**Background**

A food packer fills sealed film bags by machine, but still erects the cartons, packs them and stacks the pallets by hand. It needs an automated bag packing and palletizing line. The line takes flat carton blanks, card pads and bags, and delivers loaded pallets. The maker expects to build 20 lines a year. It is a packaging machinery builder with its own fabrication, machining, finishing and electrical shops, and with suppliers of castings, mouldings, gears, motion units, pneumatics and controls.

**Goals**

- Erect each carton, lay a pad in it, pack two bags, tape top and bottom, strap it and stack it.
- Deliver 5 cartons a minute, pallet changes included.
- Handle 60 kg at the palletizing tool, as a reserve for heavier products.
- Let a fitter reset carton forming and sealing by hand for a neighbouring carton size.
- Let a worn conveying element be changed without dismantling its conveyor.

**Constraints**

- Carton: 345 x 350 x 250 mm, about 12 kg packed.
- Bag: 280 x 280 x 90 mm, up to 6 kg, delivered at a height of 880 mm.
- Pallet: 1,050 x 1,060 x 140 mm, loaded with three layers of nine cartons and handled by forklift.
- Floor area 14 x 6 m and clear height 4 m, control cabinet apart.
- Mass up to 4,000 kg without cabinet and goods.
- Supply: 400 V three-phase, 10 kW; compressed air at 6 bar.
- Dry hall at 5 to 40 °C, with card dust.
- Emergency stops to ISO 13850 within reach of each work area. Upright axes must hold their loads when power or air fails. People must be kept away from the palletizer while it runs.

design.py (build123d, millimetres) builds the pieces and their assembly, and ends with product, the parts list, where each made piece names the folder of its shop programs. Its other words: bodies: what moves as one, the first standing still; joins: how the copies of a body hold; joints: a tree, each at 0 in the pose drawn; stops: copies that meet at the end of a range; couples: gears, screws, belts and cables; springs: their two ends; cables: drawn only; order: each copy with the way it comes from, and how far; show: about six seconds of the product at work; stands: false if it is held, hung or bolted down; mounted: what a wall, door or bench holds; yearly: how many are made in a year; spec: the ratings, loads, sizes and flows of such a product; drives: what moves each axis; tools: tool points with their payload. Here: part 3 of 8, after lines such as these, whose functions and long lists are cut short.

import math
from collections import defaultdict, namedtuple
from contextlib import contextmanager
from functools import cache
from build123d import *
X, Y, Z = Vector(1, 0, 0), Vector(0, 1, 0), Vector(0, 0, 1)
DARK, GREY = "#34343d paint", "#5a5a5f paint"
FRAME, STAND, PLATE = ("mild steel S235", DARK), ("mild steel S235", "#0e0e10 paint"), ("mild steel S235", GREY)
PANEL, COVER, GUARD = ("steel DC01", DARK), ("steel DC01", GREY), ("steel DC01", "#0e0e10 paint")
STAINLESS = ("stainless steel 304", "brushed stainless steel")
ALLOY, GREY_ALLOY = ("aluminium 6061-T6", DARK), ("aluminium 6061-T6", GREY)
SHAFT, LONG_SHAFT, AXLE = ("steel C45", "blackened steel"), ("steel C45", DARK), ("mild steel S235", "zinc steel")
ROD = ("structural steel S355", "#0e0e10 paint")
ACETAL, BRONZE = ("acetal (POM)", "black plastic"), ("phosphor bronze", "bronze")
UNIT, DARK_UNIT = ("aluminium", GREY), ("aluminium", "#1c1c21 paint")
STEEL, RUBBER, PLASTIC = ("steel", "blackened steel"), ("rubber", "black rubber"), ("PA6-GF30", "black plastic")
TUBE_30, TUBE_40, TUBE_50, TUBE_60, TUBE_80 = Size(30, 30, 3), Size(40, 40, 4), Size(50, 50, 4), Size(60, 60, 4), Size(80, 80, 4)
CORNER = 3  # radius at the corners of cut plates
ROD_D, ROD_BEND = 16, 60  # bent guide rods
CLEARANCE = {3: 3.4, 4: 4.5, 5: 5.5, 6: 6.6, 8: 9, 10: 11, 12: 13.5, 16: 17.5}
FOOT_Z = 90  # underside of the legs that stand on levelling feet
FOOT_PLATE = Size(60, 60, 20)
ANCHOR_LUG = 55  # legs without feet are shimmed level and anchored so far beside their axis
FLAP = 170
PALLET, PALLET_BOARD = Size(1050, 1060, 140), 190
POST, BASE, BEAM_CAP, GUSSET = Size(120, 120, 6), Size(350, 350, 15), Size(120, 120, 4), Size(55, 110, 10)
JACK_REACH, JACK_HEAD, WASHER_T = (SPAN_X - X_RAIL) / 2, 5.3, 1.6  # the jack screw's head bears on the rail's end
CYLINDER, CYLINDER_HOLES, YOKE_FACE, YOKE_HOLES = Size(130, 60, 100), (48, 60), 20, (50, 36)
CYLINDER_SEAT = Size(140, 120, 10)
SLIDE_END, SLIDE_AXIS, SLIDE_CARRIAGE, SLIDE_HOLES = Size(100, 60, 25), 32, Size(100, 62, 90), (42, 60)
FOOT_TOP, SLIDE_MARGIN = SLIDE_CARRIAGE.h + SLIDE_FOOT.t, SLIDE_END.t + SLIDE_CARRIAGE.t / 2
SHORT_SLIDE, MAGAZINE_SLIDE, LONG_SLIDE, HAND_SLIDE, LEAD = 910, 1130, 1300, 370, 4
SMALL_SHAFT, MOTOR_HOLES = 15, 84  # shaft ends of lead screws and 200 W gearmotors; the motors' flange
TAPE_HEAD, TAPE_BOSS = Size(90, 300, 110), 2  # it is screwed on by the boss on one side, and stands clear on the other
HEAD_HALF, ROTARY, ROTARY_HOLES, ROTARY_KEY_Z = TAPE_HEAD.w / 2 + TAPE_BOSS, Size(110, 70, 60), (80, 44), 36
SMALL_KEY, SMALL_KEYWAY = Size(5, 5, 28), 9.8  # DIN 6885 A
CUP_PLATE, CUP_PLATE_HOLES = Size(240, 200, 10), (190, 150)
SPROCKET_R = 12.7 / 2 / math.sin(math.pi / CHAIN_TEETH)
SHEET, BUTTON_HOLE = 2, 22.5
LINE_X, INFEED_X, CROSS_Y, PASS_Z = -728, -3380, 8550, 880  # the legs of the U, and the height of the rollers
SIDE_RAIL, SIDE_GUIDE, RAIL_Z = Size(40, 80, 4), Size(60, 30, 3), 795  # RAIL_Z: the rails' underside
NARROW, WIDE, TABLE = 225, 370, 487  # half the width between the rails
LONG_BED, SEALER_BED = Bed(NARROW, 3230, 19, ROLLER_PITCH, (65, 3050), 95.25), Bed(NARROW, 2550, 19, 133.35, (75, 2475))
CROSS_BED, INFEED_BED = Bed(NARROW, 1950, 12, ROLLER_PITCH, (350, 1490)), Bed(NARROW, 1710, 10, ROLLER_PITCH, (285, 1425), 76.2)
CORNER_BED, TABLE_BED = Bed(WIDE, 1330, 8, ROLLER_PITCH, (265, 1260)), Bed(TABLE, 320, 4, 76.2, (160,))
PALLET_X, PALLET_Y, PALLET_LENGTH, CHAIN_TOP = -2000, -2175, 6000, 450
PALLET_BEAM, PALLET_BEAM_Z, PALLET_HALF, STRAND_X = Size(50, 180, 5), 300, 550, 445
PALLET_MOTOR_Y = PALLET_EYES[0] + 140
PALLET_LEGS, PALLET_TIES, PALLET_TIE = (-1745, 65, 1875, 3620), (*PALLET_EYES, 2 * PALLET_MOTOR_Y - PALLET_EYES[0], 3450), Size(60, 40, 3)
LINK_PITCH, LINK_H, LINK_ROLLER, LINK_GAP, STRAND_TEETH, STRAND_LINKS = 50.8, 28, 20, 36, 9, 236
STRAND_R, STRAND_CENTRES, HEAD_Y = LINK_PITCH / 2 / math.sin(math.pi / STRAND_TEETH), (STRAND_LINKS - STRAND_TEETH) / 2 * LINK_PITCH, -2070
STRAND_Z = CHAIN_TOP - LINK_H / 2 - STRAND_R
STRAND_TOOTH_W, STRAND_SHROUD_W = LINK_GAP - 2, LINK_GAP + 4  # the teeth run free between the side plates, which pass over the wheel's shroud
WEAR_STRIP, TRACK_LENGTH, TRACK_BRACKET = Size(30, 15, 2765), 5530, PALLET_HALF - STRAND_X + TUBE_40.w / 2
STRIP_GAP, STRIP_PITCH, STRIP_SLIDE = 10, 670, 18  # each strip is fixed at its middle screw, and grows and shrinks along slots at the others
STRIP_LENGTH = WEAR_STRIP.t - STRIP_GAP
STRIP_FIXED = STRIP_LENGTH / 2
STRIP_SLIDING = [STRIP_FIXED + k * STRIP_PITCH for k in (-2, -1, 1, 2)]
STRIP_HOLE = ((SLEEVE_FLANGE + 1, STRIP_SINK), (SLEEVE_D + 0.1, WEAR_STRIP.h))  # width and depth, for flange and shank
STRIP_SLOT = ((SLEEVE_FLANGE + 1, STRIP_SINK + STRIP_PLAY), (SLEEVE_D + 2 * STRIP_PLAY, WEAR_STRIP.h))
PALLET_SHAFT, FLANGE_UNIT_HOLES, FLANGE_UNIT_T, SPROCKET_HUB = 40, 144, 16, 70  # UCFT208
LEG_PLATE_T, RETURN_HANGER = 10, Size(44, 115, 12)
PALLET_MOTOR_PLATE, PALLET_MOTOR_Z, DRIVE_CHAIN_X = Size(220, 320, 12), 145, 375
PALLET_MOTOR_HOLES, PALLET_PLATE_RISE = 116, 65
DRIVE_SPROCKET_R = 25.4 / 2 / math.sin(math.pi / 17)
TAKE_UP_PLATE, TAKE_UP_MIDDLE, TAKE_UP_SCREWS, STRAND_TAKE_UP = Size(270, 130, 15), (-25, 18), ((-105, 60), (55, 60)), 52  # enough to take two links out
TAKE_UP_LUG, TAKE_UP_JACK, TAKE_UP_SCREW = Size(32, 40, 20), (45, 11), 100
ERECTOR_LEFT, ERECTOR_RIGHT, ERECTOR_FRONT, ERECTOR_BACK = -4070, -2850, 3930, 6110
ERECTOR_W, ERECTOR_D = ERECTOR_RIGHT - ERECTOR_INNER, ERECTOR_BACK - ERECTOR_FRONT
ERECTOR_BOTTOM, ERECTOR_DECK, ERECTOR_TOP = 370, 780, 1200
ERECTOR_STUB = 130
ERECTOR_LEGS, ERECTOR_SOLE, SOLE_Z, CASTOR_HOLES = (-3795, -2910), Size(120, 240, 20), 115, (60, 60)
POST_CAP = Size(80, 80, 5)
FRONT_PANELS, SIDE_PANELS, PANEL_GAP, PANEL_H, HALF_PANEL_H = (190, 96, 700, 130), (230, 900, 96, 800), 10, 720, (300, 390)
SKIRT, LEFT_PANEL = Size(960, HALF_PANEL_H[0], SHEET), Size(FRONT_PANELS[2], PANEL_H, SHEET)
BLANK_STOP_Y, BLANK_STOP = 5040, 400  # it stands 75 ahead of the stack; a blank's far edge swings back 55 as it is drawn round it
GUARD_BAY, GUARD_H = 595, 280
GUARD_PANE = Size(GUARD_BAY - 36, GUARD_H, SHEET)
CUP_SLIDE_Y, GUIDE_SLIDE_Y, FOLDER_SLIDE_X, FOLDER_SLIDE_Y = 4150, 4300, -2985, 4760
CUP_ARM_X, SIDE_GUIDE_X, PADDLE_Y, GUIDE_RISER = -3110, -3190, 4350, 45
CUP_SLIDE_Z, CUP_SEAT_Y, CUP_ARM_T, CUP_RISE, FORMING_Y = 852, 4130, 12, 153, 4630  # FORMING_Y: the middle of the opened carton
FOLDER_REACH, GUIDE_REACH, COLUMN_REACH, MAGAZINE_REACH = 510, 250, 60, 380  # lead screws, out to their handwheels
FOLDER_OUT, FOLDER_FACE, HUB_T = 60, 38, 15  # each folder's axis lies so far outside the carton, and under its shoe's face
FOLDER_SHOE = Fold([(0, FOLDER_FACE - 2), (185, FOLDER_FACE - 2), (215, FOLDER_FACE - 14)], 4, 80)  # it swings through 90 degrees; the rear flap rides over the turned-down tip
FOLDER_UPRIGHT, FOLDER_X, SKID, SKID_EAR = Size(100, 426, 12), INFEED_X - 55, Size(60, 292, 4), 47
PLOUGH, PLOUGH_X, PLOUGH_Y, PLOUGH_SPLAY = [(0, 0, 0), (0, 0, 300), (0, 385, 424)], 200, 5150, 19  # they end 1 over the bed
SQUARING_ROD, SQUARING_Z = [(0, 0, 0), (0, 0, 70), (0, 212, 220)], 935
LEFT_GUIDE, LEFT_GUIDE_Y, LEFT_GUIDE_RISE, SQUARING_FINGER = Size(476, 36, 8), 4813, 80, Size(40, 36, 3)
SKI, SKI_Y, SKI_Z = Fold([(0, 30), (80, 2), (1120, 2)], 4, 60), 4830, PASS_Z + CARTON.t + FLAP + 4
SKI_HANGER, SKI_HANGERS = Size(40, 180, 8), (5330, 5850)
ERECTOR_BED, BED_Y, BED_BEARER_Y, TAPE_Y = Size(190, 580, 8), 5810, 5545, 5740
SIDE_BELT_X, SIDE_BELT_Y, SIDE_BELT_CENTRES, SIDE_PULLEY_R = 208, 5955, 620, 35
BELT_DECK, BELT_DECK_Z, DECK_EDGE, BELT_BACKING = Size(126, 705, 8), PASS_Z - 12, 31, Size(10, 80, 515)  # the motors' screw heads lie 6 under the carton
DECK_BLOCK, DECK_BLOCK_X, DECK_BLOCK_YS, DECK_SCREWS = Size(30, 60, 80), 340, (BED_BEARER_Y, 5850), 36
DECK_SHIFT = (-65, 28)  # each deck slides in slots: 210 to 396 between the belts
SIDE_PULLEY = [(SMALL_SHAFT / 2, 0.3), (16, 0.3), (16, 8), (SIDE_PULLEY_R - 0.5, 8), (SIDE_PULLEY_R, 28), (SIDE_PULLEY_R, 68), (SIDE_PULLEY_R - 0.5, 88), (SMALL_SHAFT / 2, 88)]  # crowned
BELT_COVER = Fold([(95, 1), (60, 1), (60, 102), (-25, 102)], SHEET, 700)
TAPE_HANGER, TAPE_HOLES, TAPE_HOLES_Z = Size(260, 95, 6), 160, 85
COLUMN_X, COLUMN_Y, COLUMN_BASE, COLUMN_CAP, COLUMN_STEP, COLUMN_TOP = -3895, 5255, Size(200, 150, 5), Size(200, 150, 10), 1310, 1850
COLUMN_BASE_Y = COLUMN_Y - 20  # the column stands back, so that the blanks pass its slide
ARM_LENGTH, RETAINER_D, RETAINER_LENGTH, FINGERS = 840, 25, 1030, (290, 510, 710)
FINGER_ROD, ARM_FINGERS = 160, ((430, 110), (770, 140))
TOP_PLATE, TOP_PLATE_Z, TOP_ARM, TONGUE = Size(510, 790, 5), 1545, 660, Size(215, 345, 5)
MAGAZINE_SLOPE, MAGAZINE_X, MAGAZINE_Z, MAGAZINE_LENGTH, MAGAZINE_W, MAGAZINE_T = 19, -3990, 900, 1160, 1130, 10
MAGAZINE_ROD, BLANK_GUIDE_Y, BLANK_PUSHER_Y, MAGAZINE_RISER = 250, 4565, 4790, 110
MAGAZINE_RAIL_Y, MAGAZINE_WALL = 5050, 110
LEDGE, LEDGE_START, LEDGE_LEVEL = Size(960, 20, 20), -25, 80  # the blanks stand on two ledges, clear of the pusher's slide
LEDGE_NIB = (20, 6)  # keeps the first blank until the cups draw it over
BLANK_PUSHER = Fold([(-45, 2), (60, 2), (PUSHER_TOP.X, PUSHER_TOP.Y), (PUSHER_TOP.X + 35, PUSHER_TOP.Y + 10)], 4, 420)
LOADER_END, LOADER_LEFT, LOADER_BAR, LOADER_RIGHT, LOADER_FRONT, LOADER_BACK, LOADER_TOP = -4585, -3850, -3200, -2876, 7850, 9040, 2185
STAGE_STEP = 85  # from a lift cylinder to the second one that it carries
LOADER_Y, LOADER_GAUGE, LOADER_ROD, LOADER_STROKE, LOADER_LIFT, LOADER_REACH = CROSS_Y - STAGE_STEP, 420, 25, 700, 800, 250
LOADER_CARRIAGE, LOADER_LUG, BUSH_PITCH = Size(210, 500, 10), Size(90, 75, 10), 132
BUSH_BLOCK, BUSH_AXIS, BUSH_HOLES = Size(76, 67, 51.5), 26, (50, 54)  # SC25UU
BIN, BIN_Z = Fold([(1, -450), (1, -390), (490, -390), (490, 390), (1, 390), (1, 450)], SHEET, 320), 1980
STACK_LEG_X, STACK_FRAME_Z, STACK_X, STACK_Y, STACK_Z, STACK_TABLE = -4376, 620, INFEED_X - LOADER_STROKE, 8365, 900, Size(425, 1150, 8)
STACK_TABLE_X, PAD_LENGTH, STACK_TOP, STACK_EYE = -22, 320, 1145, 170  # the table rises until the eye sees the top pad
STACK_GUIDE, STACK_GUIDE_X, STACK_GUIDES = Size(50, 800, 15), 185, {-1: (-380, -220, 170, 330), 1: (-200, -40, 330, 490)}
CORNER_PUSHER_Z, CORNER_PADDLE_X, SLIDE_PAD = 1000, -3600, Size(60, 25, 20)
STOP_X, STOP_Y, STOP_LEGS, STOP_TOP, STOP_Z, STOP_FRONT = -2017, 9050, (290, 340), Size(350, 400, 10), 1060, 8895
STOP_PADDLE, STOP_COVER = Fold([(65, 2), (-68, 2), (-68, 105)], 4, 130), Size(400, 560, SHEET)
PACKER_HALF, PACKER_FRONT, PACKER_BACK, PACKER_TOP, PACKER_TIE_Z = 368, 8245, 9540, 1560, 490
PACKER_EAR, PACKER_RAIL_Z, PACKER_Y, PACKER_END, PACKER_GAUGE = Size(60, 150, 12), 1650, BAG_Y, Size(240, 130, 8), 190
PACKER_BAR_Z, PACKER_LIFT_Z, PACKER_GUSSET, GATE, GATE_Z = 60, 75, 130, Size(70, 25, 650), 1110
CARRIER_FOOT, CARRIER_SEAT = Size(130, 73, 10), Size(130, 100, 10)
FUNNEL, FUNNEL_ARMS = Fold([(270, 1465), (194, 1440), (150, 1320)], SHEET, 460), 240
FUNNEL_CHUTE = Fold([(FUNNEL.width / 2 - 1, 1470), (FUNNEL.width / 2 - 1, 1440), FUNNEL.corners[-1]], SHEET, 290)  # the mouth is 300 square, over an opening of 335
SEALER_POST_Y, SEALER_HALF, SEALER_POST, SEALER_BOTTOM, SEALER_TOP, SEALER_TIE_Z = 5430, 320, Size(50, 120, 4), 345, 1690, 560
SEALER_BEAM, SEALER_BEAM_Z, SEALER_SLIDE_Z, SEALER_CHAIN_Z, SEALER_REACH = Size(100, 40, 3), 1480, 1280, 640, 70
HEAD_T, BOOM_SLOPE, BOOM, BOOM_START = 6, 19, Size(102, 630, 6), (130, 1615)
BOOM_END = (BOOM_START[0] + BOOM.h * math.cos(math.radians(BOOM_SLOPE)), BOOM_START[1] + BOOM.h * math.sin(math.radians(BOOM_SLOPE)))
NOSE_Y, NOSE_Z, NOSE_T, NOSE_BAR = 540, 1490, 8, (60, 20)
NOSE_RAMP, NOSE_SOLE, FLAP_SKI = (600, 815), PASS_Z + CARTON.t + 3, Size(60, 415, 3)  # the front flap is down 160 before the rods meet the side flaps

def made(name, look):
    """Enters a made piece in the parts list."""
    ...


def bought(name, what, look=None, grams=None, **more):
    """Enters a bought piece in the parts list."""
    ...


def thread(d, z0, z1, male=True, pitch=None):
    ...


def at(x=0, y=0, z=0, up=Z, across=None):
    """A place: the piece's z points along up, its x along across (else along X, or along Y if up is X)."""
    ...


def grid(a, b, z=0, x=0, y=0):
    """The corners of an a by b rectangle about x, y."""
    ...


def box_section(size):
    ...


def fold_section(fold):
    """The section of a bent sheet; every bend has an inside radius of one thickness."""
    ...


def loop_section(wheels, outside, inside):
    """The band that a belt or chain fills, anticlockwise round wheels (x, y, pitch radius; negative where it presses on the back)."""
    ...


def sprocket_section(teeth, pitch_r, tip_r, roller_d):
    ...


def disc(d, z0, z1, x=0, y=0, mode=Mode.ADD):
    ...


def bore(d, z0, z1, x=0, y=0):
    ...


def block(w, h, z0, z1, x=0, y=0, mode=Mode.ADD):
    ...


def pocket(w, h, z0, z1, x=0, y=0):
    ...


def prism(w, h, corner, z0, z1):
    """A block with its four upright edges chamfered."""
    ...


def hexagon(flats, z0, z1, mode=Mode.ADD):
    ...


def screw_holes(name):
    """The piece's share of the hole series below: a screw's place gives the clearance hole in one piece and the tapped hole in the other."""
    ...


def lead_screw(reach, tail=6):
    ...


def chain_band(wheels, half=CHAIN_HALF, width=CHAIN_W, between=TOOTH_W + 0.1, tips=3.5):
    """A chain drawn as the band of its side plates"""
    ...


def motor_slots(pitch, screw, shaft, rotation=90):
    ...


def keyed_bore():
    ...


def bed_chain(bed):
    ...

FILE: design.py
@bought("Long chain", "drive chain 08B, cut to length", STEEL, 4750)
def make_long_chain():
    with BuildPart() as chain:
        bed_chain(LONG_BED)
    return chain.part


@bought("Sealer chain", "drive chain 08B, cut to length", STEEL, 3600)
def make_sealer_chain():
    with BuildPart() as chain:
        bed_chain(SEALER_BED)
    return chain.part


@bought("Cross chain", "drive chain 08B, cut to length", STEEL, 2800)
def make_cross_chain():
    with BuildPart() as chain:
        bed_chain(CROSS_BED)
    return chain.part


@bought("Infeed chain", "drive chain 08B, cut to length", STEEL, 2700)
def make_infeed_chain():
    with BuildPart() as chain:
        bed_chain(INFEED_BED)
    return chain.part


@bought("Corner chain", "drive chain 08B, cut to length", STEEL, 2000)
def make_corner_chain():
    with BuildPart() as chain:
        bed_chain(CORNER_BED)
    return chain.part


@bought("Table chain", "drive chain 08B, cut to length", STEEL, 620)
def make_table_chain():
    with BuildPart() as chain:
        bed_chain(TABLE_BED)
    return chain.part


@made("Pallet beam", FRAME)
def make_pallet_beam():
    with BuildPart() as beam:
        extrude(box_section(PALLET_BEAM), PALLET_LENGTH)
        screw_holes("Pallet beam")
    return beam.part


@made("Pallet leg", FRAME)
def make_pallet_leg():
    with BuildPart() as leg:
        with BuildSketch():
            Circle(60 / 2)
            Circle(60 / 2 - 5, mode=Mode.SUBTRACT)
        extrude(amount=PALLET_BEAM_Z - 2 * LEG_PLATE_T)
    return leg.part


@made("Pallet leg plate", FRAME)
def make_pallet_leg_plate():
    with BuildPart() as plate:
        with BuildSketch():
            Circle(40)
            with Locations((ANCHOR_LUG / 2, 0)):  # lug for an M10 anchor
                SlotCenterToCenter(ANCHOR_LUG, 34)
            with Locations((0, 0), (ANCHOR_LUG, 0)):
                Circle(6, mode=Mode.SUBTRACT)
        extrude(amount=LEG_PLATE_T)
    return plate.part


@made("Pallet tie", FRAME)
def make_pallet_tie():
    with BuildPart() as tie:
        extrude(box_section(PALLET_TIE), 2 * PALLET_HALF)
        screw_holes("Pallet tie")
    return tie.part


@made("Track bracket", FRAME)
def make_track_bracket():
    with BuildPart() as bracket:
        extrude(box_section(PALLET_TIE), TRACK_BRACKET)
    return bracket.part


@made("Chain track", FRAME)
def make_chain_track():
    with BuildPart() as track:
        extrude(box_section(TUBE_40), TRACK_LENGTH)
        screw_holes("Chain track")
    return track.part


@made("Wear strip", ACETAL)
def make_wear_strip():
    with BuildPart() as strip:
        with BuildSketch():
            Rectangle(WEAR_STRIP.w, WEAR_STRIP.h)
        extrude(amount=STRIP_LENGTH)
        top = Plane((0, -WEAR_STRIP.h / 2, 0), Z, Y)
        for width, depth in STRIP_HOLE:
            with BuildSketch(top):
                with Locations((STRIP_FIXED, 0)):
                    Circle(width / 2)
            extrude(amount=depth, mode=Mode.SUBTRACT)
        for width, depth in STRIP_SLOT:
            with BuildSketch(top):
                with Locations(*[(z, 0) for z in STRIP_SLIDING]):
                    SlotCenterToCenter(STRIP_SLIDE, width)
            extrude(amount=depth, mode=Mode.SUBTRACT)
    return strip.part


@made("Return hanger", FRAME)
def make_return_hanger():
    with BuildPart() as hanger:
        with BuildSketch():
            Rectangle(RETURN_HANGER.w, RETURN_HANGER.h)
        extrude(amount=RETURN_HANGER.t)
        screw_holes("Return hanger")
    return hanger.part


@made("Pallet motor plate", FRAME)
def make_pallet_motor_plate():
    with BuildPart() as plate:
        with BuildSketch():
            RectangleRounded(PALLET_MOTOR_PLATE.w, PALLET_MOTOR_PLATE.h, CORNER)
            with Locations((0, -PALLET_PLATE_RISE)):
                motor_slots(PALLET_MOTOR_HOLES, 12, PALLET_SHAFT, 0)
        extrude(amount=PALLET_MOTOR_PLATE.t)
    return plate.part


@made("Head shaft", LONG_SHAFT)
def make_head_shaft():
    with BuildPart() as shaft:
        with BuildSketch():
            Circle(PALLET_SHAFT / 2)
        extrude(amount=2 * PALLET_HALF - 4)
        screw_holes("Head shaft")
    return shaft.part


@made("Tail shaft", LONG_SHAFT)
def make_tail_shaft():
    with BuildPart() as shaft:
        with BuildSketch():
            Circle(PALLET_SHAFT / 2)
        extrude(amount=2 * (PALLET_HALF - TAKE_UP_PLATE.t) - 4)
        screw_holes("Tail shaft")
    return shaft.part


@made("Take-up plate", FRAME)
def make_take_up_plate():
    with BuildPart() as plate:
        with BuildSketch():
            with Locations(TAKE_UP_MIDDLE):
                RectangleRounded(TAKE_UP_PLATE.w, TAKE_UP_PLATE.h, CORNER)
            with Locations(*TAKE_UP_SCREWS):
                SlotCenterToCenter(STRAND_TAKE_UP, CLEARANCE[12], mode=Mode.SUBTRACT)
        extrude(amount=TAKE_UP_PLATE.t)
        screw_holes("Take-up plate")
    return plate.part


@made("Take-up lug", FRAME)
def make_take_up_lug():
    with BuildPart() as lug:
        with BuildSketch():
            Rectangle(TAKE_UP_LUG.w, TAKE_UP_LUG.h)
        extrude(amount=TAKE_UP_LUG.t)
        screw_holes("Take-up lug")
    return lug.part


@bought("Take-up screw", "ISO4017 M8x100")
def make_take_up_screw():
    with BuildPart() as screw:
        disc(8, -TAKE_UP_SCREW, 0)
        hexagon(13, 0, JACK_HEAD)
    return screw.part


@bought("Flange bearing housing", "two-bolt flange ball bearing, bore 40, sealed", ("cast iron", DARK), 1150)
def make_flange_bearing_housing():
    with BuildPart() as housing:
        with BuildSketch():
            SlotCenterToCenter(FLANGE_UNIT_HOLES, 31)
            Ellipse(76, 50)
        extrude(amount=FLANGE_UNIT_T)
        disc(96, FLANGE_UNIT_T, 36)
        bore(53.1, 0, 36)
        bore(60.1, 15.9, 26.1)
        screw_holes("Flange bearing housing")
    return housing.part


@bought("Flange bearing ring", "two-bolt flange ball bearing, bore 40, sealed", STEEL, 330)
def make_flange_bearing_ring():
    with BuildPart() as ring:
        disc(53, 2, 51)
        disc(60, 16, 26)
        bore(PALLET_SHAFT, 0, 51)
        screw_holes("Flange bearing ring")
    return ring.part

@bought("Strand sprocket", "chain wheel for 50.8 conveyor chain, 9 teeth, bore 40", STEEL, 3100)
def make_strand_sprocket():
    with BuildPart() as sprocket:
        extrude(sprocket_section(STRAND_TEETH, STRAND_R, STRAND_R + 8, LINK_ROLLER), STRAND_TOOTH_W / 2, both=True)
        disc(2 * STRAND_R - LINK_H - 0.1, -STRAND_SHROUD_W / 2, STRAND_SHROUD_W / 2)
        disc(SPROCKET_HUB, 0, 50)
        bore(PALLET_SHAFT + 0.04, -LINK_GAP, 50)
        screw_holes("Strand sprocket")
    return sprocket.part


@bought("Drive sprocket", "chain wheel 16B, 17 teeth, bore 40", STEEL, 2600)
def make_drive_sprocket():
    with BuildPart() as sprocket:
        extrude(sprocket_section(17, DRIVE_SPROCKET_R, DRIVE_SPROCKET_R + 6.3, 15.9), 8, both=True)
        disc(SPROCKET_HUB, 0, 50)
        bore(PALLET_SHAFT + 0.04, -8, 50)
        screw_holes("Drive sprocket")
    return sprocket.part


@bought("Cross pin", "heavy coiled spring pin 10 x 70", STEEL, 33)
def make_cross_pin():
    with BuildPart() as pin:
        Cylinder(5, SPROCKET_HUB)
        Cylinder(2.5, SPROCKET_HUB, mode=Mode.SUBTRACT)
    return pin.part


@bought("Pallet chain", "conveyor chain, pitch 50.8, straight side plates, 236 links", STEEL, 62000)
def make_pallet_chain():  # side plates drawn as bands, and rollers on the straight runs only
    with BuildPart() as chain:
        wheels = [(0, 0, STRAND_R), (STRAND_CENTRES, 0, STRAND_R)]
        for side in (-1, 1):
            extrude(Pos(0, 0, side * LINK_GAP / 2) * loop_section(wheels, LINK_H / 2, LINK_H / 2), 8, dir=side * Z)
        with BuildSketch():
            with Locations((STRAND_CENTRES / 2, 0)):
                with GridLocations(LINK_PITCH, 2 * STRAND_R, int(STRAND_CENTRES / LINK_PITCH) - 2, 2):
                    Circle(LINK_ROLLER / 2)
        extrude(amount=LINK_GAP / 2 + 18, both=True)
    return chain.part


@bought("Pallet drive chain", "drive chain 16B, cut to length", STEEL, 6400)
def make_pallet_drive_chain():
    with BuildPart() as chain:
        chain_band([(PALLET_MOTOR_Y, PALLET_MOTOR_Z, DRIVE_SPROCKET_R), (HEAD_Y, STRAND_Z, DRIVE_SPROCKET_R)], 10.5, 34, 17, 6.34)
    return chain.part


@bought("Pallet gearmotor", "three-phase helical gear motor 380 V 750 W with brake and built-on inverter, 70:1, 20 rpm, 300 N m, thermal protector", DARK_UNIT, 29000)
def make_pallet_gearmotor():
    with BuildPart() as gearmotor:
        prism(150, 150, 12, -170, 0)
        disc(150, -470, -170)
        block(90, 40, -330, -230, y=90)  # terminal box
        bore(PALLET_SHAFT + 0.1, -100, 0)
        bore(90, -70, -40)
        screw_holes("Pallet gearmotor")
    return gearmotor.part


@bought("Pallet gearmotor shaft", "three-phase helical gear motor 380 V 750 W with brake and built-on inverter, 70:1, 20 rpm, 300 N m, thermal protector", STEEL, 2300)
def make_pallet_gearmotor_shaft():
    with BuildPart() as shaft:
        disc(PALLET_SHAFT, -99, 95)
        disc(89, -69.9, -40.1)
        screw_holes("Pallet gearmotor shaft")
    return shaft.part


@bought("Pallet", "plastic pallet 1050 x 1060 with closed deck", ("HDPE", "#55555c plastic"), 17000, prop=True)
def make_pallet():
    with BuildPart() as pallet:
        block(PALLET.w, PALLET.h, PALLET.t - 20, PALLET.t)
        with GridLocations(0, (PALLET.h - PALLET_BOARD) / 2, 1, 3):
            block(PALLET.w, PALLET_BOARD, 0, 15)
            with GridLocations((PALLET.w - 110) / 2, 0, 3, 1):
                block(110, PALLET_BOARD, 15, PALLET.t - 20)
    return pallet.part


@made("Erector post", FRAME)
def make_erector_post():
    with BuildPart() as post:
        extrude(box_section(TUBE_80), ERECTOR_TOP - ERECTOR_BOTTOM - POST_CAP.t)
        screw_holes("Erector post")
    return post.part


@made("Erector post cap", PLATE)
def make_erector_post_cap():
    with BuildPart() as cap:
        with BuildSketch():
            RectangleRounded(POST_CAP.w, POST_CAP.h, 2 * TUBE_80.t)
        extrude(amount=POST_CAP.t)
    return cap.part


@made("Erector front rail", FRAME)
def make_erector_front_rail():
    with BuildPart() as rail:
        extrude(box_section(TUBE_80), ERECTOR_RIGHT - ERECTOR_LEFT - 2 * TUBE_80.w)
        screw_holes("Erector front rail")
    return rail.part


@made("Erector short rail", FRAME)
def make_erector_short_rail():
    with BuildPart() as rail:
        extrude(box_section(TUBE_80), ERECTOR_BACK - TUBE_80.w - COLUMN_BASE_Y - COLUMN_BASE.h / 2)
        screw_holes("Erector short rail")
    return rail.part


@made("Erector bearer", FRAME)
def make_erector_bearer():
    with BuildPart() as bearer:
        extrude(box_section(TUBE_80), ERECTOR_W - 2 * TUBE_80.w)
        screw_holes("Erector bearer")
    return bearer.part


@made("Erector long rail", PLATE)
def make_erector_long_rail():
    with BuildPart() as rail:
        extrude(box_section(TUBE_80), ERECTOR_D - 2 * TUBE_80.w)
        screw_holes("Erector long rail")
    return rail.part


@made("Erector stub", FRAME)
def make_erector_stub():
    with BuildPart() as stub:
        extrude(box_section(TUBE_80), ERECTOR_STUB)
        screw_holes("Erector stub")
    return stub.part


@made("Erector leg", FRAME)
def make_erector_leg():
    with BuildPart() as leg:
        extrude(box_section(POST), ERECTOR_BOTTOM - SOLE_Z - ERECTOR_SOLE.t - BEAM_CAP.t)
    return leg.part


@made("Erector sole", FRAME)
def make_erector_sole():
    with BuildPart() as sole:
        with BuildSketch():
            RectangleRounded(ERECTOR_SOLE.w, ERECTOR_SOLE.h, 2 * POST.t)
        extrude(amount=ERECTOR_SOLE.t)
        screw_holes("Erector sole")
    return sole.part


@bought("Castor", "transport castor 80, top plate 80 x 80, 200 kg", STEEL, 900)
def make_castor():  # off the floor in use; drawn in one with its wheel
    with BuildPart() as castor:
        block(80, 80, 0, 5)
        block(44, 44, 5, 80)
        with Locations(at(0, 0, 70, X)):
            disc(80, -16, 16)
        screw_holes("Castor")
    return castor.part


@made("Left front panel", PANEL)
def make_left_front_panel():
    with BuildPart() as panel:
        with BuildSketch():
            RectangleRounded(FRONT_PANELS[0], PANEL_H, CORNER)
        extrude(amount=SHEET)
        screw_holes("Left front panel")
    return panel.part


@made("Cover strip", PANEL)
def make_cover_strip():
    with BuildPart() as strip:
        with BuildSketch():
            RectangleRounded(FRONT_PANELS[1], PANEL_H, CORNER)
        extrude(amount=SHEET)
        screw_holes("Cover strip")
    return strip.part


@made("Middle front panel", PANEL)
def make_middle_front_panel():
    with BuildPart() as panel:
        with BuildSketch():
            RectangleRounded(FRONT_PANELS[2], PANEL_H, CORNER)
        extrude(amount=SHEET)
        screw_holes("Middle front panel")
    return panel.part


@made("Right front panel", PANEL)
def make_right_front_panel():
    with BuildPart() as panel:
        with BuildSketch():
            RectangleRounded(FRONT_PANELS[3], PANEL_H, CORNER)
        extrude(amount=SHEET)
        screw_holes("Right front panel")
    return panel.part


@made("Near side panel", COVER)
def make_near_side_panel():
    with BuildPart() as panel:
        with BuildSketch():
            RectangleRounded(SIDE_PANELS[0], PANEL_H, CORNER)
        extrude(amount=SHEET)
        screw_holes("Near side panel")
    return panel.part


@made("Middle side panel", COVER)
def make_middle_side_panel():
    with BuildPart() as panel:
        with BuildSketch():
            RectangleRounded(SIDE_PANELS[1], PANEL_H, CORNER)
        extrude(amount=SHEET)
        screw_holes("Middle side panel")
    return panel.part


@made("Side strip", COVER)
def make_side_strip():
    with BuildPart() as strip:
        with BuildSketch():
            RectangleRounded(SIDE_PANELS[2], PANEL_H, CORNER)
        extrude(amount=SHEET)
        screw_holes("Side strip")
    return strip.part


@made("Lower side panel", COVER)
def make_lower_side_panel():
    with BuildPart() as panel:
        with BuildSketch():
            RectangleRounded(SIDE_PANELS[3], HALF_PANEL_H[0], CORNER)
        extrude(amount=SHEET)
        screw_holes("Lower side panel")
    return panel.part


@made("Upper side panel", COVER)
def make_upper_side_panel():
    with BuildPart() as panel:
        with BuildSketch():
            RectangleRounded(SIDE_PANELS[3], HALF_PANEL_H[1], CORNER)
        extrude(amount=SHEET)
        screw_holes("Upper side panel")
    return panel.part


@made("Skirt panel", PANEL)
def make_skirt_panel():
    with BuildPart() as panel:
        with BuildSketch():
            RectangleRounded(SKIRT.w, SKIRT.h, CORNER)
        extrude(amount=SKIRT.t)
        screw_holes("Skirt panel")
    return panel.part


@made("Blank stop", FRAME)
def make_blank_stop():
    with BuildPart() as stop:
        extrude(box_section(TUBE_60), BLANK_STOP)
    return stop.part


@made("Guard post", STAND)
def make_guard_post():
    with BuildPart() as post:
        extrude(box_section(TUBE_30), GUARD_H)
    return post.part


@made("Guard rail", STAND)
def make_guard_rail():
    with BuildPart() as rail:
        extrude(box_section(TUBE_30), GUARD_BAY - TUBE_30.w)
        screw_holes("Guard rail")
    return rail.part


@made("Guard pane", ("steel DC01", "#42424c paint"))
def make_guard_pane():
    with BuildPart() as pane:
        with BuildSketch():
            RectangleRounded(GUARD_PANE.w, GUARD_PANE.h, CORNER)
        extrude(amount=GUARD_PANE.t)
        screw_holes("Guard pane")
    return pane.part


@made("Guide riser", FRAME)
def make_guide_riser():
    with BuildPart() as riser:
        with BuildSketch():
            Rectangle(SLIDE_END.w - 40, SLIDE_END.t)
        extrude(amount=GUIDE_RISER)
        screw_holes("Guide riser")
    return riser.part


@made("Magazine riser", FRAME)
def make_magazine_riser():
    with BuildPart() as riser:
        with BuildSketch():
            Rectangle(SLIDE_END.w - 40, SLIDE_END.t)
        extrude(amount=MAGAZINE_RISER)
        screw_holes("Magazine riser")
    return riser.part


@bought("Folder lead screw", "lead screw table Tr16x4, self-locking", STEEL, 1500)
def make_folder_lead_screw():
    with BuildPart() as screw:
        lead_screw(FOLDER_REACH)
    return screw.part


@bought("Guide lead screw", "lead screw table Tr16x4, self-locking", STEEL, 900)
def make_guide_lead_screw():
    with BuildPart() as screw:
        lead_screw(GUIDE_REACH)
    return screw.part


@bought("Column lead screw", "lead screw table Tr16x4, self-locking", STEEL, 650)
def make_column_lead_screw():
    with BuildPart() as screw:
        lead_screw(COLUMN_REACH)
    return screw.part


@bought("Magazine lead screw", "lead screw table Tr16x4, self-locking", STEEL, 1100)
def make_magazine_lead_screw():
    with BuildPart() as screw:
        lead_screw(MAGAZINE_REACH)
    return screw.part


@made("Cup arm", FRAME)
def make_cup_arm():
    with BuildPart() as arm:
        with BuildSketch():
            Polygon((0, -35), (45, -35), (45, CUP_RISE - 35), (580, CUP_RISE - 35), (580, CUP_RISE + 35), (0, CUP_RISE + 35), align=None)
        extrude(amount=CUP_ARM_T)
        screw_holes("Cup arm")
    return arm.part


@made("Cup slide plate", FRAME)
def make_cup_slide_plate():
    with BuildPart() as plate:
        with BuildSketch():
            Polygon((90, 0), (90, 78), (-800, 384), (-825, 312), (-680, 0), align=None)
            Polygon((-640, 60), (-220, 60), (-715, 230), align=None, mode=Mode.SUBTRACT)
        extrude(amount=10)
        screw_holes("Cup slide plate")
    return plate.part


@made("Carton guide", PLATE)
def make_carton_guide():
    with BuildPart() as guide:
        with BuildSketch():
            Polygon((-45, 0), (850, 0), (850, 35), (-45, 35), align=None)
        extrude(amount=20)
    return guide.part


@made("Left carton guide", STAND)
def make_left_carton_guide():
    with BuildPart() as guide:
        leg, top = LEFT_GUIDE.w - 40, LEFT_GUIDE_RISE + LEFT_GUIDE.h
        with BuildSketch():
            Polygon((0, LEFT_GUIDE_RISE), (leg - 40, LEFT_GUIDE_RISE), (leg, 0), (LEFT_GUIDE.w, 0), (LEFT_GUIDE.w, top), (0, top), align=None)
        extrude(amount=LEFT_GUIDE.t)
        screw_holes("Left carton guide")
    return guide.part


@made("Squaring finger", RUBBER)
def make_squaring_finger():  # holds the front panel square once it has left the rod, and folds aside as the carton is pushed on
    with BuildPart() as finger:
        with BuildSketch():
            RectangleRounded(SQUARING_FINGER.w, SQUARING_FINGER.h, CORNER)
        extrude(amount=SQUARING_FINGER.t)
        screw_holes("Squaring finger")
    return finger.part


@made("Folder bracket", FRAME)
def make_folder_bracket():
    with BuildPart() as bracket:
        reach = FOLDER_X + FOLDER_UPRIGHT.t - FOLDER_SLIDE_X
        with BuildSketch():
            Polygon((45, 0), (45, 35), (-170, 35), (-170, -275), (reach, -275), (reach, -345), (-80, -345), (-80, 0), align=None)
        extrude(amount=10)
    return bracket.part


@made("Folder upright", FRAME)
def make_folder_upright():
    with BuildPart() as upright:
        with BuildSketch():
            Rectangle(FOLDER_UPRIGHT.w, FOLDER_UPRIGHT.h)
        extrude(amount=FOLDER_UPRIGHT.t)
        screw_holes("Folder upright")
    return upright.part


@made("Folder shoe", STAINLESS)
def make_folder_shoe():
    with BuildPart() as shoe:
        extrude(fold_section(FOLDER_SHOE), FOLDER_SHOE.width, dir=Z)
    return shoe.part


@made("Folder hub", STAINLESS)
def make_folder_hub():
    with BuildPart() as hub:
        top = FOLDER_FACE - FOLDER_SHOE.t
        with BuildSketch():
            Polygon((-20, -20), (25, -20), (120, top - 12), (120, top), (2, top), (-20, 15), align=None)
            keyed_bore()
        extrude(amount=HUB_T)
        screw_holes("Folder hub")
    return hub.part


@made("Centre skid", STAND)
def make_centre_skid():  # carries the carton on its inner flaps until the belts have it; the outer flaps close under its free end
    with BuildPart() as skid:
        half, ear = SKID.w / 2, FOLDER_X - INFEED_X
        with BuildSketch():
            Polygon((ear, 0), (half, 0), (half, SKID.h), (-half, SKID.h), (-half, 2 * SKID_EAR), (ear, SKID_EAR), align=None)
        extrude(amount=SKID.t)
    return skid.part


@made("Erector paddle", FRAME)
def make_erector_paddle():
    with BuildPart() as paddle:
        with BuildSketch():
            Polygon((0, -40), (0, 40), (-500, 40), (-500, -115), (-260, -115), (-240, -40), align=None)
        extrude(amount=8)
    return paddle.part


@made("Plough rod", ROD)
def make_plough_rod():
    with BuildPart() as rod:
        with BuildLine() as path:
            FilletPolyline(*PLOUGH, radius=ROD_BEND)
        with BuildSketch(Plane(path.line @ 0, z_dir=path.line % 0)):
            Circle(ROD_D / 2)
        sweep()
    return rod.part


@made("Squaring rod", ROD)
def make_squaring_rod():
    with BuildPart() as rod:
        with BuildLine() as path:
            FilletPolyline(*SQUARING_ROD, radius=ROD_BEND)
        with BuildSketch(Plane(path.line @ 0, z_dir=path.line % 0)):
            Circle(ROD_D / 2)
        sweep()
    return rod.part


@made("Bed stub", FRAME)
def make_bed_stub():
    with BuildPart() as stub:
        extrude(box_section(TUBE_60), PASS_Z - ERECTOR_BED.t - ERECTOR_DECK)
    return stub.part


@made("Erector bed", STAND)
def make_erector_bed():
    with BuildPart() as bed:
        with BuildSketch():
            RectangleRounded(ERECTOR_BED.w, ERECTOR_BED.h, CORNER)
            with Locations((0, TAPE_Y - BED_Y)):
                RectangleRounded(2 * HEAD_HALF, TAPE_HEAD.h + 10, 5, mode=Mode.SUBTRACT)  # the tape head's window
        extrude(amount=ERECTOR_BED.t)
    return bed.part


@made("Belt deck", STAND)
def make_belt_deck():
    with BuildPart() as deck:
        slots, travel = DECK_BLOCK_X - SIDE_BELT_X - sum(DECK_SHIFT) / 2, DECK_SHIFT[1] - DECK_SHIFT[0]
        with BuildSketch():
            with Locations((BELT_DECK.w / 2 - DECK_EDGE, -BELT_DECK.h / 2)):
                Rectangle(BELT_DECK.w, BELT_DECK.h)
            with Locations((20, 0)):
                RectangleRounded(150, 130, CORNER)  # the motor's seat
            with Locations(*[(slots, y - SIDE_BELT_Y) for y in DECK_BLOCK_YS]):
                RectangleRounded(travel + 40, DECK_BLOCK.h + 10, CORNER)
                with GridLocations(0, DECK_SCREWS, 1, 2):
                    SlotCenterToCenter(travel, CLEARANCE[8], mode=Mode.SUBTRACT)
            motor_slots(MOTOR_HOLES, 6, SMALL_SHAFT)
        extrude(amount=BELT_DECK.t)
        screw_holes("Belt deck")
    return deck.part


@made("Deck block", FRAME)
def make_deck_block():
    with BuildPart() as piece:
        with BuildSketch():
            Rectangle(DECK_BLOCK.w, DECK_BLOCK.h)
        extrude(amount=DECK_BLOCK.t)
        screw_holes("Deck block")
    return piece.part


@made("Belt backing", STAND)
def make_belt_backing():
    with BuildPart() as backing:
        with BuildSketch():
            Rectangle(BELT_BACKING.w, BELT_BACKING.h)
        extrude(amount=BELT_BACKING.t)
    return backing.part


@made("Tape hanger", STAND)
def make_tape_hanger():
    with BuildPart() as hanger:
        with BuildSketch():
            Rectangle(TAPE_HANGER.w, TAPE_HANGER.h)
        extrude(amount=TAPE_HANGER.t)
        screw_holes("Tape hanger")
    return hanger.part


@made("Side belt pulley", ALLOY)
def make_side_belt_pulley():
    with BuildPart() as pulley:
        with BuildSketch(Plane.XZ):
            Polygon(*SIDE_PULLEY, align=None)
        revolve(axis=Axis.Z)
        pocket(SMALL_KEYWAY, SMALL_KEY.w, 0, SIDE_PULLEY[-1][1], x=SMALL_KEYWAY / 2)
        screw_holes("Side belt pulley")
    return pulley.part


@made("Idler roller", ACETAL)
def make_idler_roller():
    with BuildPart() as roller:
        with BuildSketch(Plane.XZ):
            Polygon(*SIDE_PULLEY, align=None)
        revolve(axis=Axis.Z)
    return roller.part


@bought("Idler stud", "shoulder stud 15 x 89, M8, 12.9", STEEL, 150, threads=[thread(8, 0, -10)])
def make_idler_stud():
    with BuildPart() as stud:
        disc(8, -10, 0)
        disc(SMALL_SHAFT - 0.1, 0, 88.5)
        disc(24, 88.5, 97)
        hexagon(8, 92, 97, Mode.SUBTRACT)
    return stud.part


@bought("Side belt", "endless rough-top flat belt 75 x 3", RUBBER, 380, flexible=True)
def make_side_belt():
    with BuildPart() as belt:
        extrude(loop_section([(0, 0, SIDE_PULLEY_R), (0, -SIDE_BELT_CENTRES, SIDE_PULLEY_R)], 3, 0), 75, dir=Z)
    return belt.part


@made("Side belt cover", COVER)
def make_side_belt_cover():
    with BuildPart() as cover:
        extrude(fold_section(BELT_COVER), BELT_COVER.width, dir=Z)
        screw_holes("Side belt cover")
    return cover.part


@made("Column base", FRAME)
def make_column_base():
    with BuildPart() as base:
        extrude(box_section(COLUMN_BASE), COLUMN_STEP - COLUMN_CAP.t - ERECTOR_DECK)
    return base.part


@made("Column cap", FRAME)
def make_column_cap():
    with BuildPart() as cap:
        with BuildSketch():
            RectangleRounded(COLUMN_CAP.w, COLUMN_CAP.h, 2 * COLUMN_BASE.t)
            Circle(15, mode=Mode.SUBTRACT)  # vent
        extrude(amount=COLUMN_CAP.t)
    return cap.part


@made("Column", FRAME)
def make_column():
    with BuildPart() as column:
        extrude(box_section(TUBE_80), COLUMN_TOP - COLUMN_STEP)
        screw_holes("Column")
    return column.part


@made("Top plate arm", FRAME)
def make_top_plate_arm():
    with BuildPart() as arm:
        extrude(box_section(TUBE_60), TOP_ARM)
    return arm.part


@made("Top plate post", FRAME)
def make_top_plate_post():
    with BuildPart() as post:
        extrude(box_section(TUBE_80), TOP_PLATE_Z - ERECTOR_TOP)
    return post.part


@made("Top plate tongue", PLATE)
def make_top_plate_tongue():
    with BuildPart() as tongue:
        with BuildSketch():
            Rectangle(TONGUE.w, TONGUE.h)
        extrude(amount=TONGUE.t)
    return tongue.part


@made("Top plate", ("mild steel S235", "#747477 paint"))
def make_top_plate():
    with BuildPart() as plate:
        with BuildSketch():
            RectangleRounded(TOP_PLATE.w, TOP_PLATE.h, CORNER)
        extrude(amount=TOP_PLATE.t)
    return plate.part


@made("Top plate rib", PLATE)
def make_top_plate_rib():
    with BuildPart() as rib:
        extrude(box_section(TUBE_40), TOP_PLATE.h)
    return rib.part


@made("Hold-down ski", FRAME)
def make_hold_down_ski():
    with BuildPart() as ski:
        extrude(fold_section(SKI), SKI.width, dir=Z)
    return ski.part


@made("Ski hanger", FRAME)
def make_ski_hanger():  # a pair is clamped to the carton's height, through the slot of one into the thread of the other
    with BuildPart() as hanger:
        with BuildSketch():
            Rectangle(SKI_HANGER.w, SKI_HANGER.h)
            with Locations((0, -8)):
                SlotOverall(SKI_HANGER.h - 36, CLEARANCE[8], rotation=90, mode=Mode.SUBTRACT)
        extrude(amount=SKI_HANGER.t)
        screw_holes("Ski hanger")
    return hanger.part


@made("Column arm", FRAME)
def make_column_arm():
    with BuildPart() as arm:
        extrude(box_section(TUBE_40), ARM_LENGTH)
    return arm.part


@made("Retainer rod", PLATE)
def make_retainer_rod():
    with BuildPart() as rod:
        with BuildSketch():
            Circle(RETAINER_D / 2)
        extrude(amount=RETAINER_LENGTH)
    return rod.part


@made("Finger rod", PLATE)
def make_finger_rod():
    with BuildPart() as rod:
        with BuildSketch():
            Circle(RETAINER_D / 2)
        extrude(amount=FINGER_ROD)
    return rod.part


@made("Retainer finger", ALLOY)
def make_retainer_finger():
    with BuildPart() as finger:
        with BuildSketch():
            Polygon((-24, 24), (-24, -40), (-6, -150), (6, -150), (24, -40), (24, 24), align=None)
            Circle(RETAINER_D / 2 + 0.15, mode=Mode.SUBTRACT)
        extrude(amount=15)
        screw_holes("Retainer finger")
    return finger.part


@made("Magazine side", FRAME)
def make_magazine_side():
    with BuildPart() as side:
        with BuildSketch():
            Polygon((-60, -80), (200, -80), (MAGAZINE_LENGTH, -25), (MAGAZINE_LENGTH, 30), (-60, 30), align=None)
        extrude(amount=MAGAZINE_T)
        screw_holes("Magazine side")
    return side.part


@made("Magazine fence", FRAME)
def make_magazine_fence():
    with BuildPart() as fence:
        with BuildSketch():
            Polygon((-60, -80), (MAGAZINE_LENGTH, -80), (MAGAZINE_LENGTH, MAGAZINE_WALL), (-60, MAGAZINE_WALL), align=None)
        extrude(amount=MAGAZINE_T)
        screw_holes("Magazine fence")
    return fence.part


@made("Magazine ledge", PLATE)
def make_magazine_ledge():
    with BuildPart() as ledge:
        with BuildSketch():
            Polygon((-LEDGE_NIB[0], -LEDGE.h), (LEDGE.w, -LEDGE.h), (LEDGE.w, 0), (0, 0), (-3, LEDGE_NIB[1]), (-LEDGE_NIB[0], LEDGE_NIB[1]), align=None)
        extrude(amount=LEDGE.t)
    return ledge.part


@made("Magazine bar", PLATE)
def make_magazine_bar():
    with BuildPart() as bar:
        extrude(box_section(TUBE_40), MAGAZINE_W)
        screw_holes("Magazine bar")
    return bar.part


@made("Magazine rail", PLATE)
def make_magazine_rail():
    with BuildPart() as rail:
        extrude(box_section(TUBE_40), MAGAZINE_SLIDE - SLIDE_END.t - TUBE_40.w)
        screw_holes("Magazine rail")
    return rail.part


@made("Magazine rod", PLATE)
def make_magazine_rod():
    with BuildPart() as rod:
        with BuildSketch():
            Circle(ROD_D / 2)
        extrude(amount=MAGAZINE_W + MAGAZINE_T)
        screw_holes("Magazine rod")
    return rod.part


@made("Blank guide", FRAME)
def make_blank_guide():
    with BuildPart() as guide:
        with BuildSketch():
            Polygon((70, -25), (1045 - MAGAZINE_RISER, -25), (1045 - MAGAZINE_RISER, MAGAZINE_WALL), (LEDGE_START, MAGAZINE_WALL), (LEDGE_START, 65), (70, 65), align=None)
            with Locations((310, 40), (690, 40)):
                SlotOverall(340, 44, mode=Mode.SUBTRACT)
            with Locations((MAGAZINE_ROD, 0)):
                Circle(8.2, mode=Mode.SUBTRACT)
        extrude(amount=10)
    return guide.part


@made("Blank pusher", PLATE)
def make_blank_pusher():
    with BuildPart() as pusher:
        extrude(fold_section(BLANK_PUSHER), BLANK_PUSHER.width, dir=Z)
        screw_holes("Blank pusher")
    return pusher.part


@made("Loader post", FRAME)
def make_loader_post():
    with BuildPart() as post:
        extrude(box_section(TUBE_60), LOADER_TOP - TUBE_60.h - FOOT_Z - FOOT_PLATE.t)
        screw_holes("Loader post")
    return post.part


@made("Loader beam", FRAME)
def make_loader_beam():
    with BuildPart() as beam:
        extrude(box_section(TUBE_60), LOADER_RIGHT - LOADER_END + TUBE_60.w)
    return beam.part


@made("Loader cross bar", PLATE)
def make_loader_cross_bar():
    with BuildPart() as bar:
        extrude(box_section(TUBE_60), LOADER_BACK - LOADER_FRONT - TUBE_60.w)
        screw_holes("Loader cross bar")
    return bar.part


@made("Loader stretcher", FRAME)
def make_loader_stretcher():
    with BuildPart() as stretcher:
        extrude(box_section(TUBE_60), LOADER_BACK - LOADER_FRONT - TUBE_60.w)
    return stretcher.part


@made("Loader tie", STAND)
def make_loader_tie():
    with BuildPart() as tie:
        extrude(box_section(TUBE_60), LOADER_RIGHT - LOADER_LEFT - TUBE_60.w)
    return tie.part


@made("Stack arm", FRAME)
def make_stack_arm():
    with BuildPart() as arm:
        extrude(box_section(TUBE_60), LOADER_LEFT - STACK_LEG_X)
    return arm.part


@made("Stack leg", FRAME)
def make_stack_leg():
    with BuildPart() as leg:
        extrude(box_section(TUBE_60), STACK_FRAME_Z - TUBE_60.h / 2 - FOOT_Z - FOOT_PLATE.t)
    return leg.part


@made("Stack tie", FRAME)
def make_stack_tie():
    with BuildPart() as tie:
        extrude(box_section(TUBE_60), 2 * STACK_GUIDE_X - TUBE_60.w)
    return tie.part


@made("Stack cylinder seat", FRAME)
def make_stack_cylinder_seat():
    with BuildPart() as seat:
        with BuildSketch():
            RectangleRounded(CYLINDER_SEAT.w, 270, CORNER)
        extrude(amount=CYLINDER_SEAT.t)
        screw_holes("Stack cylinder seat")
    return seat.part


@made("Stack guide", FRAME)
def make_stack_guide():
    with BuildPart() as guide:
        with BuildSketch():
            Rectangle(STACK_GUIDE.w, STACK_GUIDE.h)
            with GridLocations(0, 250, 1, 3):
                SlotOverall(190, 16, rotation=90, mode=Mode.SUBTRACT)
        extrude(amount=STACK_GUIDE.t)
        screw_holes("Stack guide")
    return guide.part


@made("Stack table", GREY_ALLOY)
def make_stack_table():
    with BuildPart() as table:
        with BuildSketch():
            with Locations((STACK_TABLE_X, 0)):
                RectangleRounded(STACK_TABLE.w, STACK_TABLE.h, CORNER)
                with GridLocations(0, STACK_TABLE.h, 1, 2):
                    SlotOverall(320, 60, rotation=90, mode=Mode.SUBTRACT)
            with Locations(*[(side * STACK_TABLE.w / 2, y) for side, ys in STACK_GUIDES.items() for y in ys]):
                SlotOverall(150, 30, mode=Mode.SUBTRACT)
            with Locations((-STACK_TABLE.w / 2, STACK_EYE + 12)):
                Rectangle(116, 30, mode=Mode.SUBTRACT)  # the eye's way
        extrude(amount=STACK_TABLE.t)
        screw_holes("Stack table")
    return table.part


@made("Loader guide rod", ("hardened shaft steel", "ground steel"))
def make_loader_guide_rod():
    with BuildPart() as rod:
        with BuildSketch():
            Circle(LOADER_ROD / 2)
        extrude(amount=LOADER_BAR - LOADER_END - TUBE_60.w - WASHER_T)  # what the welded frame leaves is shimmed
        screw_holes("Loader guide rod")
    return rod.part


@bought("Ball bush", "ball bush in aluminium block, shaft 25", UNIT, 600)
def make_ball_bush():
    with BuildPart() as bush:
        block(BUSH_BLOCK.w, BUSH_BLOCK.h, 0, BUSH_BLOCK.t)
        with Locations(at(0, 0, BUSH_AXIS, Y)):
            bore(LOADER_ROD + 0.06, -BUSH_BLOCK.h / 2, BUSH_BLOCK.h / 2)
        screw_holes("Ball bush")
    return bush.part


@made("Loader carriage", PLATE)
def make_loader_carriage():
    with BuildPart() as carriage:
        with BuildSketch():
            RectangleRounded(LOADER_CARRIAGE.w, LOADER_CARRIAGE.h, 10)
            with Locations((0, -2)):
                RectangleRounded(CYLINDER.w + 10, CYLINDER.h + 4, 5, mode=Mode.SUBTRACT)
            with Locations((0, STAGE_STEP + 27)):
                RectangleRounded(CYLINDER.w + 10, 124, 5, mode=Mode.SUBTRACT)  # for the second cylinder and the hoses
        extrude(amount=LOADER_CARRIAGE.t)
        screw_holes("Loader carriage")
    return carriage.part


@made("Loader lug", FRAME)
def make_loader_lug():
    with BuildPart() as lug:
        with BuildSketch():
            Rectangle(LOADER_LUG.w, LOADER_LUG.h)
        extrude(amount=LOADER_LUG.t)
        screw_holes("Loader lug")
    return lug.part


@made("Cup plate", ALLOY)
def make_cup_plate():
    with BuildPart() as plate:
        with BuildSketch():
            RectangleRounded(CUP_PLATE.w, CUP_PLATE.h, 15)
        extrude(amount=CUP_PLATE.t)
        screw_holes("Cup plate")
    return plate.part


@made("Loader bin", ("steel DC01", "#42424c paint"))
def make_loader_bin():
    with BuildPart() as bin:
        extrude(fold_section(BIN), BIN.width, dir=Z)
        screw_holes("Loader bin")
    return bin.part


@made("Slide pad", FRAME)
def make_slide_pad():
    with BuildPart() as pad:
        with BuildSketch():
            RectangleRounded(SLIDE_PAD.w, SLIDE_PAD.h, CORNER)
        extrude(amount=SLIDE_PAD.t)
        screw_holes("Slide pad")
    return pad.part


@made("Corner paddle", FRAME)
def make_corner_paddle():
    with BuildPart() as paddle:
        with BuildSketch():
            Polygon((-45, 0), (45, 0), (45, 560), (-45, 560), align=None)
        extrude(amount=8)
    return paddle.part


@made("Stop leg", STAND)
def make_stop_leg():
    with BuildPart() as leg:
        extrude(box_section(TUBE_60), STOP_Z - FOOT_Z - FOOT_PLATE.t)
        screw_holes("Stop leg")
    return leg.part


@made("Stop cross tie", STAND)
def make_stop_cross_tie():
    with BuildPart() as tie:
        extrude(box_section(TUBE_60), STOP_LEGS[0] - TUBE_60.w)
    return tie.part


@made("Stop side tie", STAND)
def make_stop_side_tie():
    with BuildPart() as tie:
        extrude(box_section(TUBE_60), STOP_LEGS[1] - TUBE_60.w)
    return tie.part


@made("Stop top", PLATE)
def make_stop_top():
    with BuildPart() as top:
        with BuildSketch():
            RectangleRounded(STOP_TOP.w, STOP_TOP.h, 2 * TUBE_60.t)
        extrude(amount=STOP_TOP.t)
        screw_holes("Stop top")
    return top.part


@made("Stop cover", ("steel DC01", "#1c1c21 paint"))
def make_stop_cover():
    with BuildPart() as cover:
        with BuildSketch():
            RectangleRounded(STOP_COVER.w, STOP_COVER.h, CORNER)
        extrude(amount=STOP_COVER.t)
        screw_holes("Stop cover")
    return cover.part


@made("Stop paddle", PLATE)
def make_stop_paddle():
    with BuildPart() as paddle:
        extrude(fold_section(STOP_PADDLE), STOP_PADDLE.width, dir=Z)
        screw_holes("Stop paddle")
    return paddle.part

@made("Packer post", FRAME)
def make_packer_post():
    with BuildPart() as post:
        extrude(box_section(TUBE_60), PACKER_TOP - TUBE_60.h - LEG_PLATE_T)
        screw_holes("Packer post")
    return post.part


@made("Packer beam", FRAME)
def make_packer_beam():
    with BuildPart() as beam:
        extrude(box_section(TUBE_60), PACKER_BACK - PACKER_FRONT + TUBE_60.w)
    return beam.part


@made("Packer tie", FRAME)
def make_packer_tie():
    with BuildPart() as tie:
        extrude(box_section(TUBE_60), 2 * PACKER_HALF - TUBE_60.w)
    return tie.part


@made("Packer gusset", FRAME)
def make_packer_gusset():
    with BuildPart() as gusset:
        with BuildSketch():
            Polygon((0, 0), (PACKER_GUSSET, 0), (PACKER_GUSSET, -15), (15, -PACKER_GUSSET), (0, -PACKER_GUSSET), align=None)
        extrude(amount=8)
    return gusset.part


@made("Packer ear", FRAME)
def make_packer_ear():
    with BuildPart() as ear:
        with BuildSketch():
            Rectangle(PACKER_EAR.w, PACKER_EAR.h)
        extrude(amount=PACKER_EAR.t)
        screw_holes("Packer ear")
    return ear.part


@made("Packer bridge end", FRAME)
def make_packer_bridge_end():
    with BuildPart() as end:
        with BuildSketch():
            RectangleRounded(PACKER_END.w, PACKER_END.h, CORNER)
        extrude(amount=PACKER_END.t)
        screw_holes("Packer bridge end")
    return end.part


@made("Packer bridge bar", FRAME)
def make_packer_bridge_bar():
    with BuildPart() as bar:
        extrude(box_section(TUBE_50), 2 * (PACKER_HALF - SLIDE_CARRIAGE.h - PACKER_END.t))
    return bar.part


@made("Carrier foot", FRAME)
def make_carrier_foot():
    with BuildPart() as foot:
        with BuildSketch():
            Rectangle(CARRIER_FOOT.w, CARRIER_FOOT.h)
        extrude(amount=CARRIER_FOOT.t)
        screw_holes("Carrier foot")
    return foot.part


@made("Carrier seat", FRAME)
def make_carrier_seat():
    with BuildPart() as seat:
        with BuildSketch():
            RectangleRounded(CARRIER_SEAT.w, CARRIER_SEAT.h, CORNER)
        extrude(amount=CARRIER_SEAT.t)
        screw_holes("Carrier seat")
    return seat.part


@made("Funnel arm", FRAME)
def make_funnel_arm():
    with BuildPart() as arm:
        extrude(box_section(TUBE_40), PACKER_HALF - (TUBE_60.w + FUNNEL.width) / 2 - SHEET)
    return arm.part


@made("Funnel wall", ("steel DC01", "#42424c paint"))
def make_funnel_wall():
    with BuildPart() as wall:
        extrude(fold_section(FUNNEL), FUNNEL.width, dir=Z)
    return wall.part


@made("Funnel chute", ("steel DC01", "#42424c paint"))
def make_funnel_chute():
    with BuildPart() as chute:
        extrude(fold_section(FUNNEL_CHUTE), FUNNEL_CHUTE.width, dir=Z)
    return chute.part


@made("Funnel cheek", COVER)
def make_funnel_cheek():
    with BuildPart() as cheek:
        with BuildSketch():
            Polygon(*[(y + 6, z) for y, z in FUNNEL.corners[::-1]], *[(-y - 6, z) for y, z in FUNNEL.corners], align=None)
            with Locations((0, PACKER_TOP - TUBE_60.h)):
                RectangleRounded(FUNNEL_ARMS + 50, 105, CORNER)
        extrude(amount=SHEET)
    return cheek.part


@made("Gate bar", ALLOY)
def make_gate_bar():
    with BuildPart() as bar:
        with BuildSketch():
            Rectangle(GATE.w, GATE.h)
        extrude(amount=GATE.t)
        screw_holes("Gate bar")
    return bar.part


@made("Sealer post", FRAME)
def make_sealer_post():
    with BuildPart() as post:
        extrude(box_section(SEALER_POST), SEALER_TOP - SEALER_BOTTOM)
        screw_holes("Sealer post")
    return post.part


@made("Sealer tie", FRAME)
def make_sealer_tie():
    with BuildPart() as tie:
        extrude(box_section(SEALER_BEAM), 2 * SEALER_HALF)
    return tie.part


@made("Sealer spacer", FRAME)
def make_sealer_spacer():
    with BuildPart() as spacer:
        extrude(box_section(SEALER_BEAM), SEALER_HALF - NARROW - (SIDE_RAIL.w + TUBE_60.w) / 2)
    return spacer.part


@bought("Sealer lead screw", "lead screw table Tr16x4, self-locking", STEEL, 1600)
def make_sealer_lead_screw():
    with BuildPart() as screw:
        lead_screw(SEALER_REACH, SEALER_SLIDE_Z - SEALER_CHAIN_Z + 5)
    return screw.part


@bought("Screw bearing", "support block for a lead screw, bronze bush 15, centre height 32", DARK_UNIT, 230)
def make_screw_bearing():
    with BuildPart() as bearing:
        block(60, SLIDE_END.h - 10, 0, SLIDE_END.t, y=SLIDE_END.h / 2 - 5)
        bore(SMALL_SHAFT + 0.1, 0, SLIDE_END.t, 0, SLIDE_AXIS)
        screw_holes("Screw bearing")
    return bearing.part


@bought("Sealer link chain", "drive chain 08B, cut to length", STEEL, 900)
def make_sealer_link_chain():
    with BuildPart() as chain:
        chain_band([(x, 0, SPROCKET_R) for x, _, _ in grid(2 * (SEALER_HALF - SLIDE_AXIS), 0)])
    return chain.part


@bought("Chain tensioner", "sprung chain tensioner for 08B with a round polyethylene shoe, 60 N", PLASTIC, 250)
def make_chain_tensioner():
    with BuildPart() as tensioner:
        block(40, 85, 0, 5, y=77.5)
        block(40, 40, 0, 62, y=55)
        disc(40, 40, 60, y=20)
        screw_holes("Chain tensioner")
    return tensioner.part


@made("Sealer beam", PLATE)
def make_sealer_beam():
    with BuildPart() as beam:
        extrude(box_section(SEALER_BEAM), SEALER_HALF - FOOT_TOP - HEAD_HALF - HEAD_T)
    return beam.part


@made("Sealer cheek", FRAME)
def make_sealer_cheek():
    with BuildPart() as cheek:
        with BuildSketch():
            Polygon((-220, 1190), (60, 1190), (60, 1320), (120, 1440), (BOOM_END[0], 1500), BOOM_END, BOOM_START, (60, 1520), (-20, 1520), (-55, 1500), (-55, 1250), (-220, 1250), align=None)  # a full roll of tape passes its corner
            Polygon((190, 1490), (590, 1535), (590, 1720), (190, 1585), align=None, mode=Mode.SUBTRACT)
        extrude(amount=HEAD_T)
        screw_holes("Sealer cheek")
    return cheek.part


@made("Sealer boom", ("mild steel S235", "#747477 paint"))
def make_sealer_boom():
    with BuildPart() as boom:
        with BuildSketch():
            Rectangle(BOOM.w, BOOM.h)
        extrude(amount=BOOM.t)
    return boom.part


@made("Front flap nose", PLATE)
def make_front_flap_nose():  # the carton has passed this blade before its side flaps meet
    with BuildPart() as nose:
        (heel, tip), tail, top = NOSE_RAMP, NOSE_Y - NOSE_BAR[0] / 2, NOSE_SOLE + FLAP + 17
        with BuildSketch():
            Polygon((tail, NOSE_SOLE + FLAP_SKI.t), (heel - 15, NOSE_SOLE + FLAP_SKI.t), (heel - 15, NOSE_SOLE), (heel, NOSE_SOLE), (tip, top), (tip - 20, top + 23),
                    (tail + NOSE_BAR[0], NOSE_SOLE + 50), (tail + NOSE_BAR[0], NOSE_Z), (tail, NOSE_Z), align=None)
        extrude(amount=NOSE_T)
    return nose.part


@made("Flap ski", PLATE)
def make_flap_ski():  # keeps both end flaps down while the side flaps close over it
    with BuildPart() as ski:
        half = [(NOSE_T / 2, 0), (FLAP_SKI.w / 2, -65), (FLAP_SKI.w / 4, -FLAP_SKI.h)]
        with BuildSketch():
            Polygon(*half[::-1], *[(-x, y) for x, y in half], align=None)
        extrude(amount=FLAP_SKI.t)
    return ski.part


@made("Nose bar", FRAME)
def make_nose_bar():
    with BuildPart() as bar:
        with BuildSketch():
            Rectangle(*NOSE_BAR)
        extrude(amount=2 * HEAD_HALF)
    return bar.part
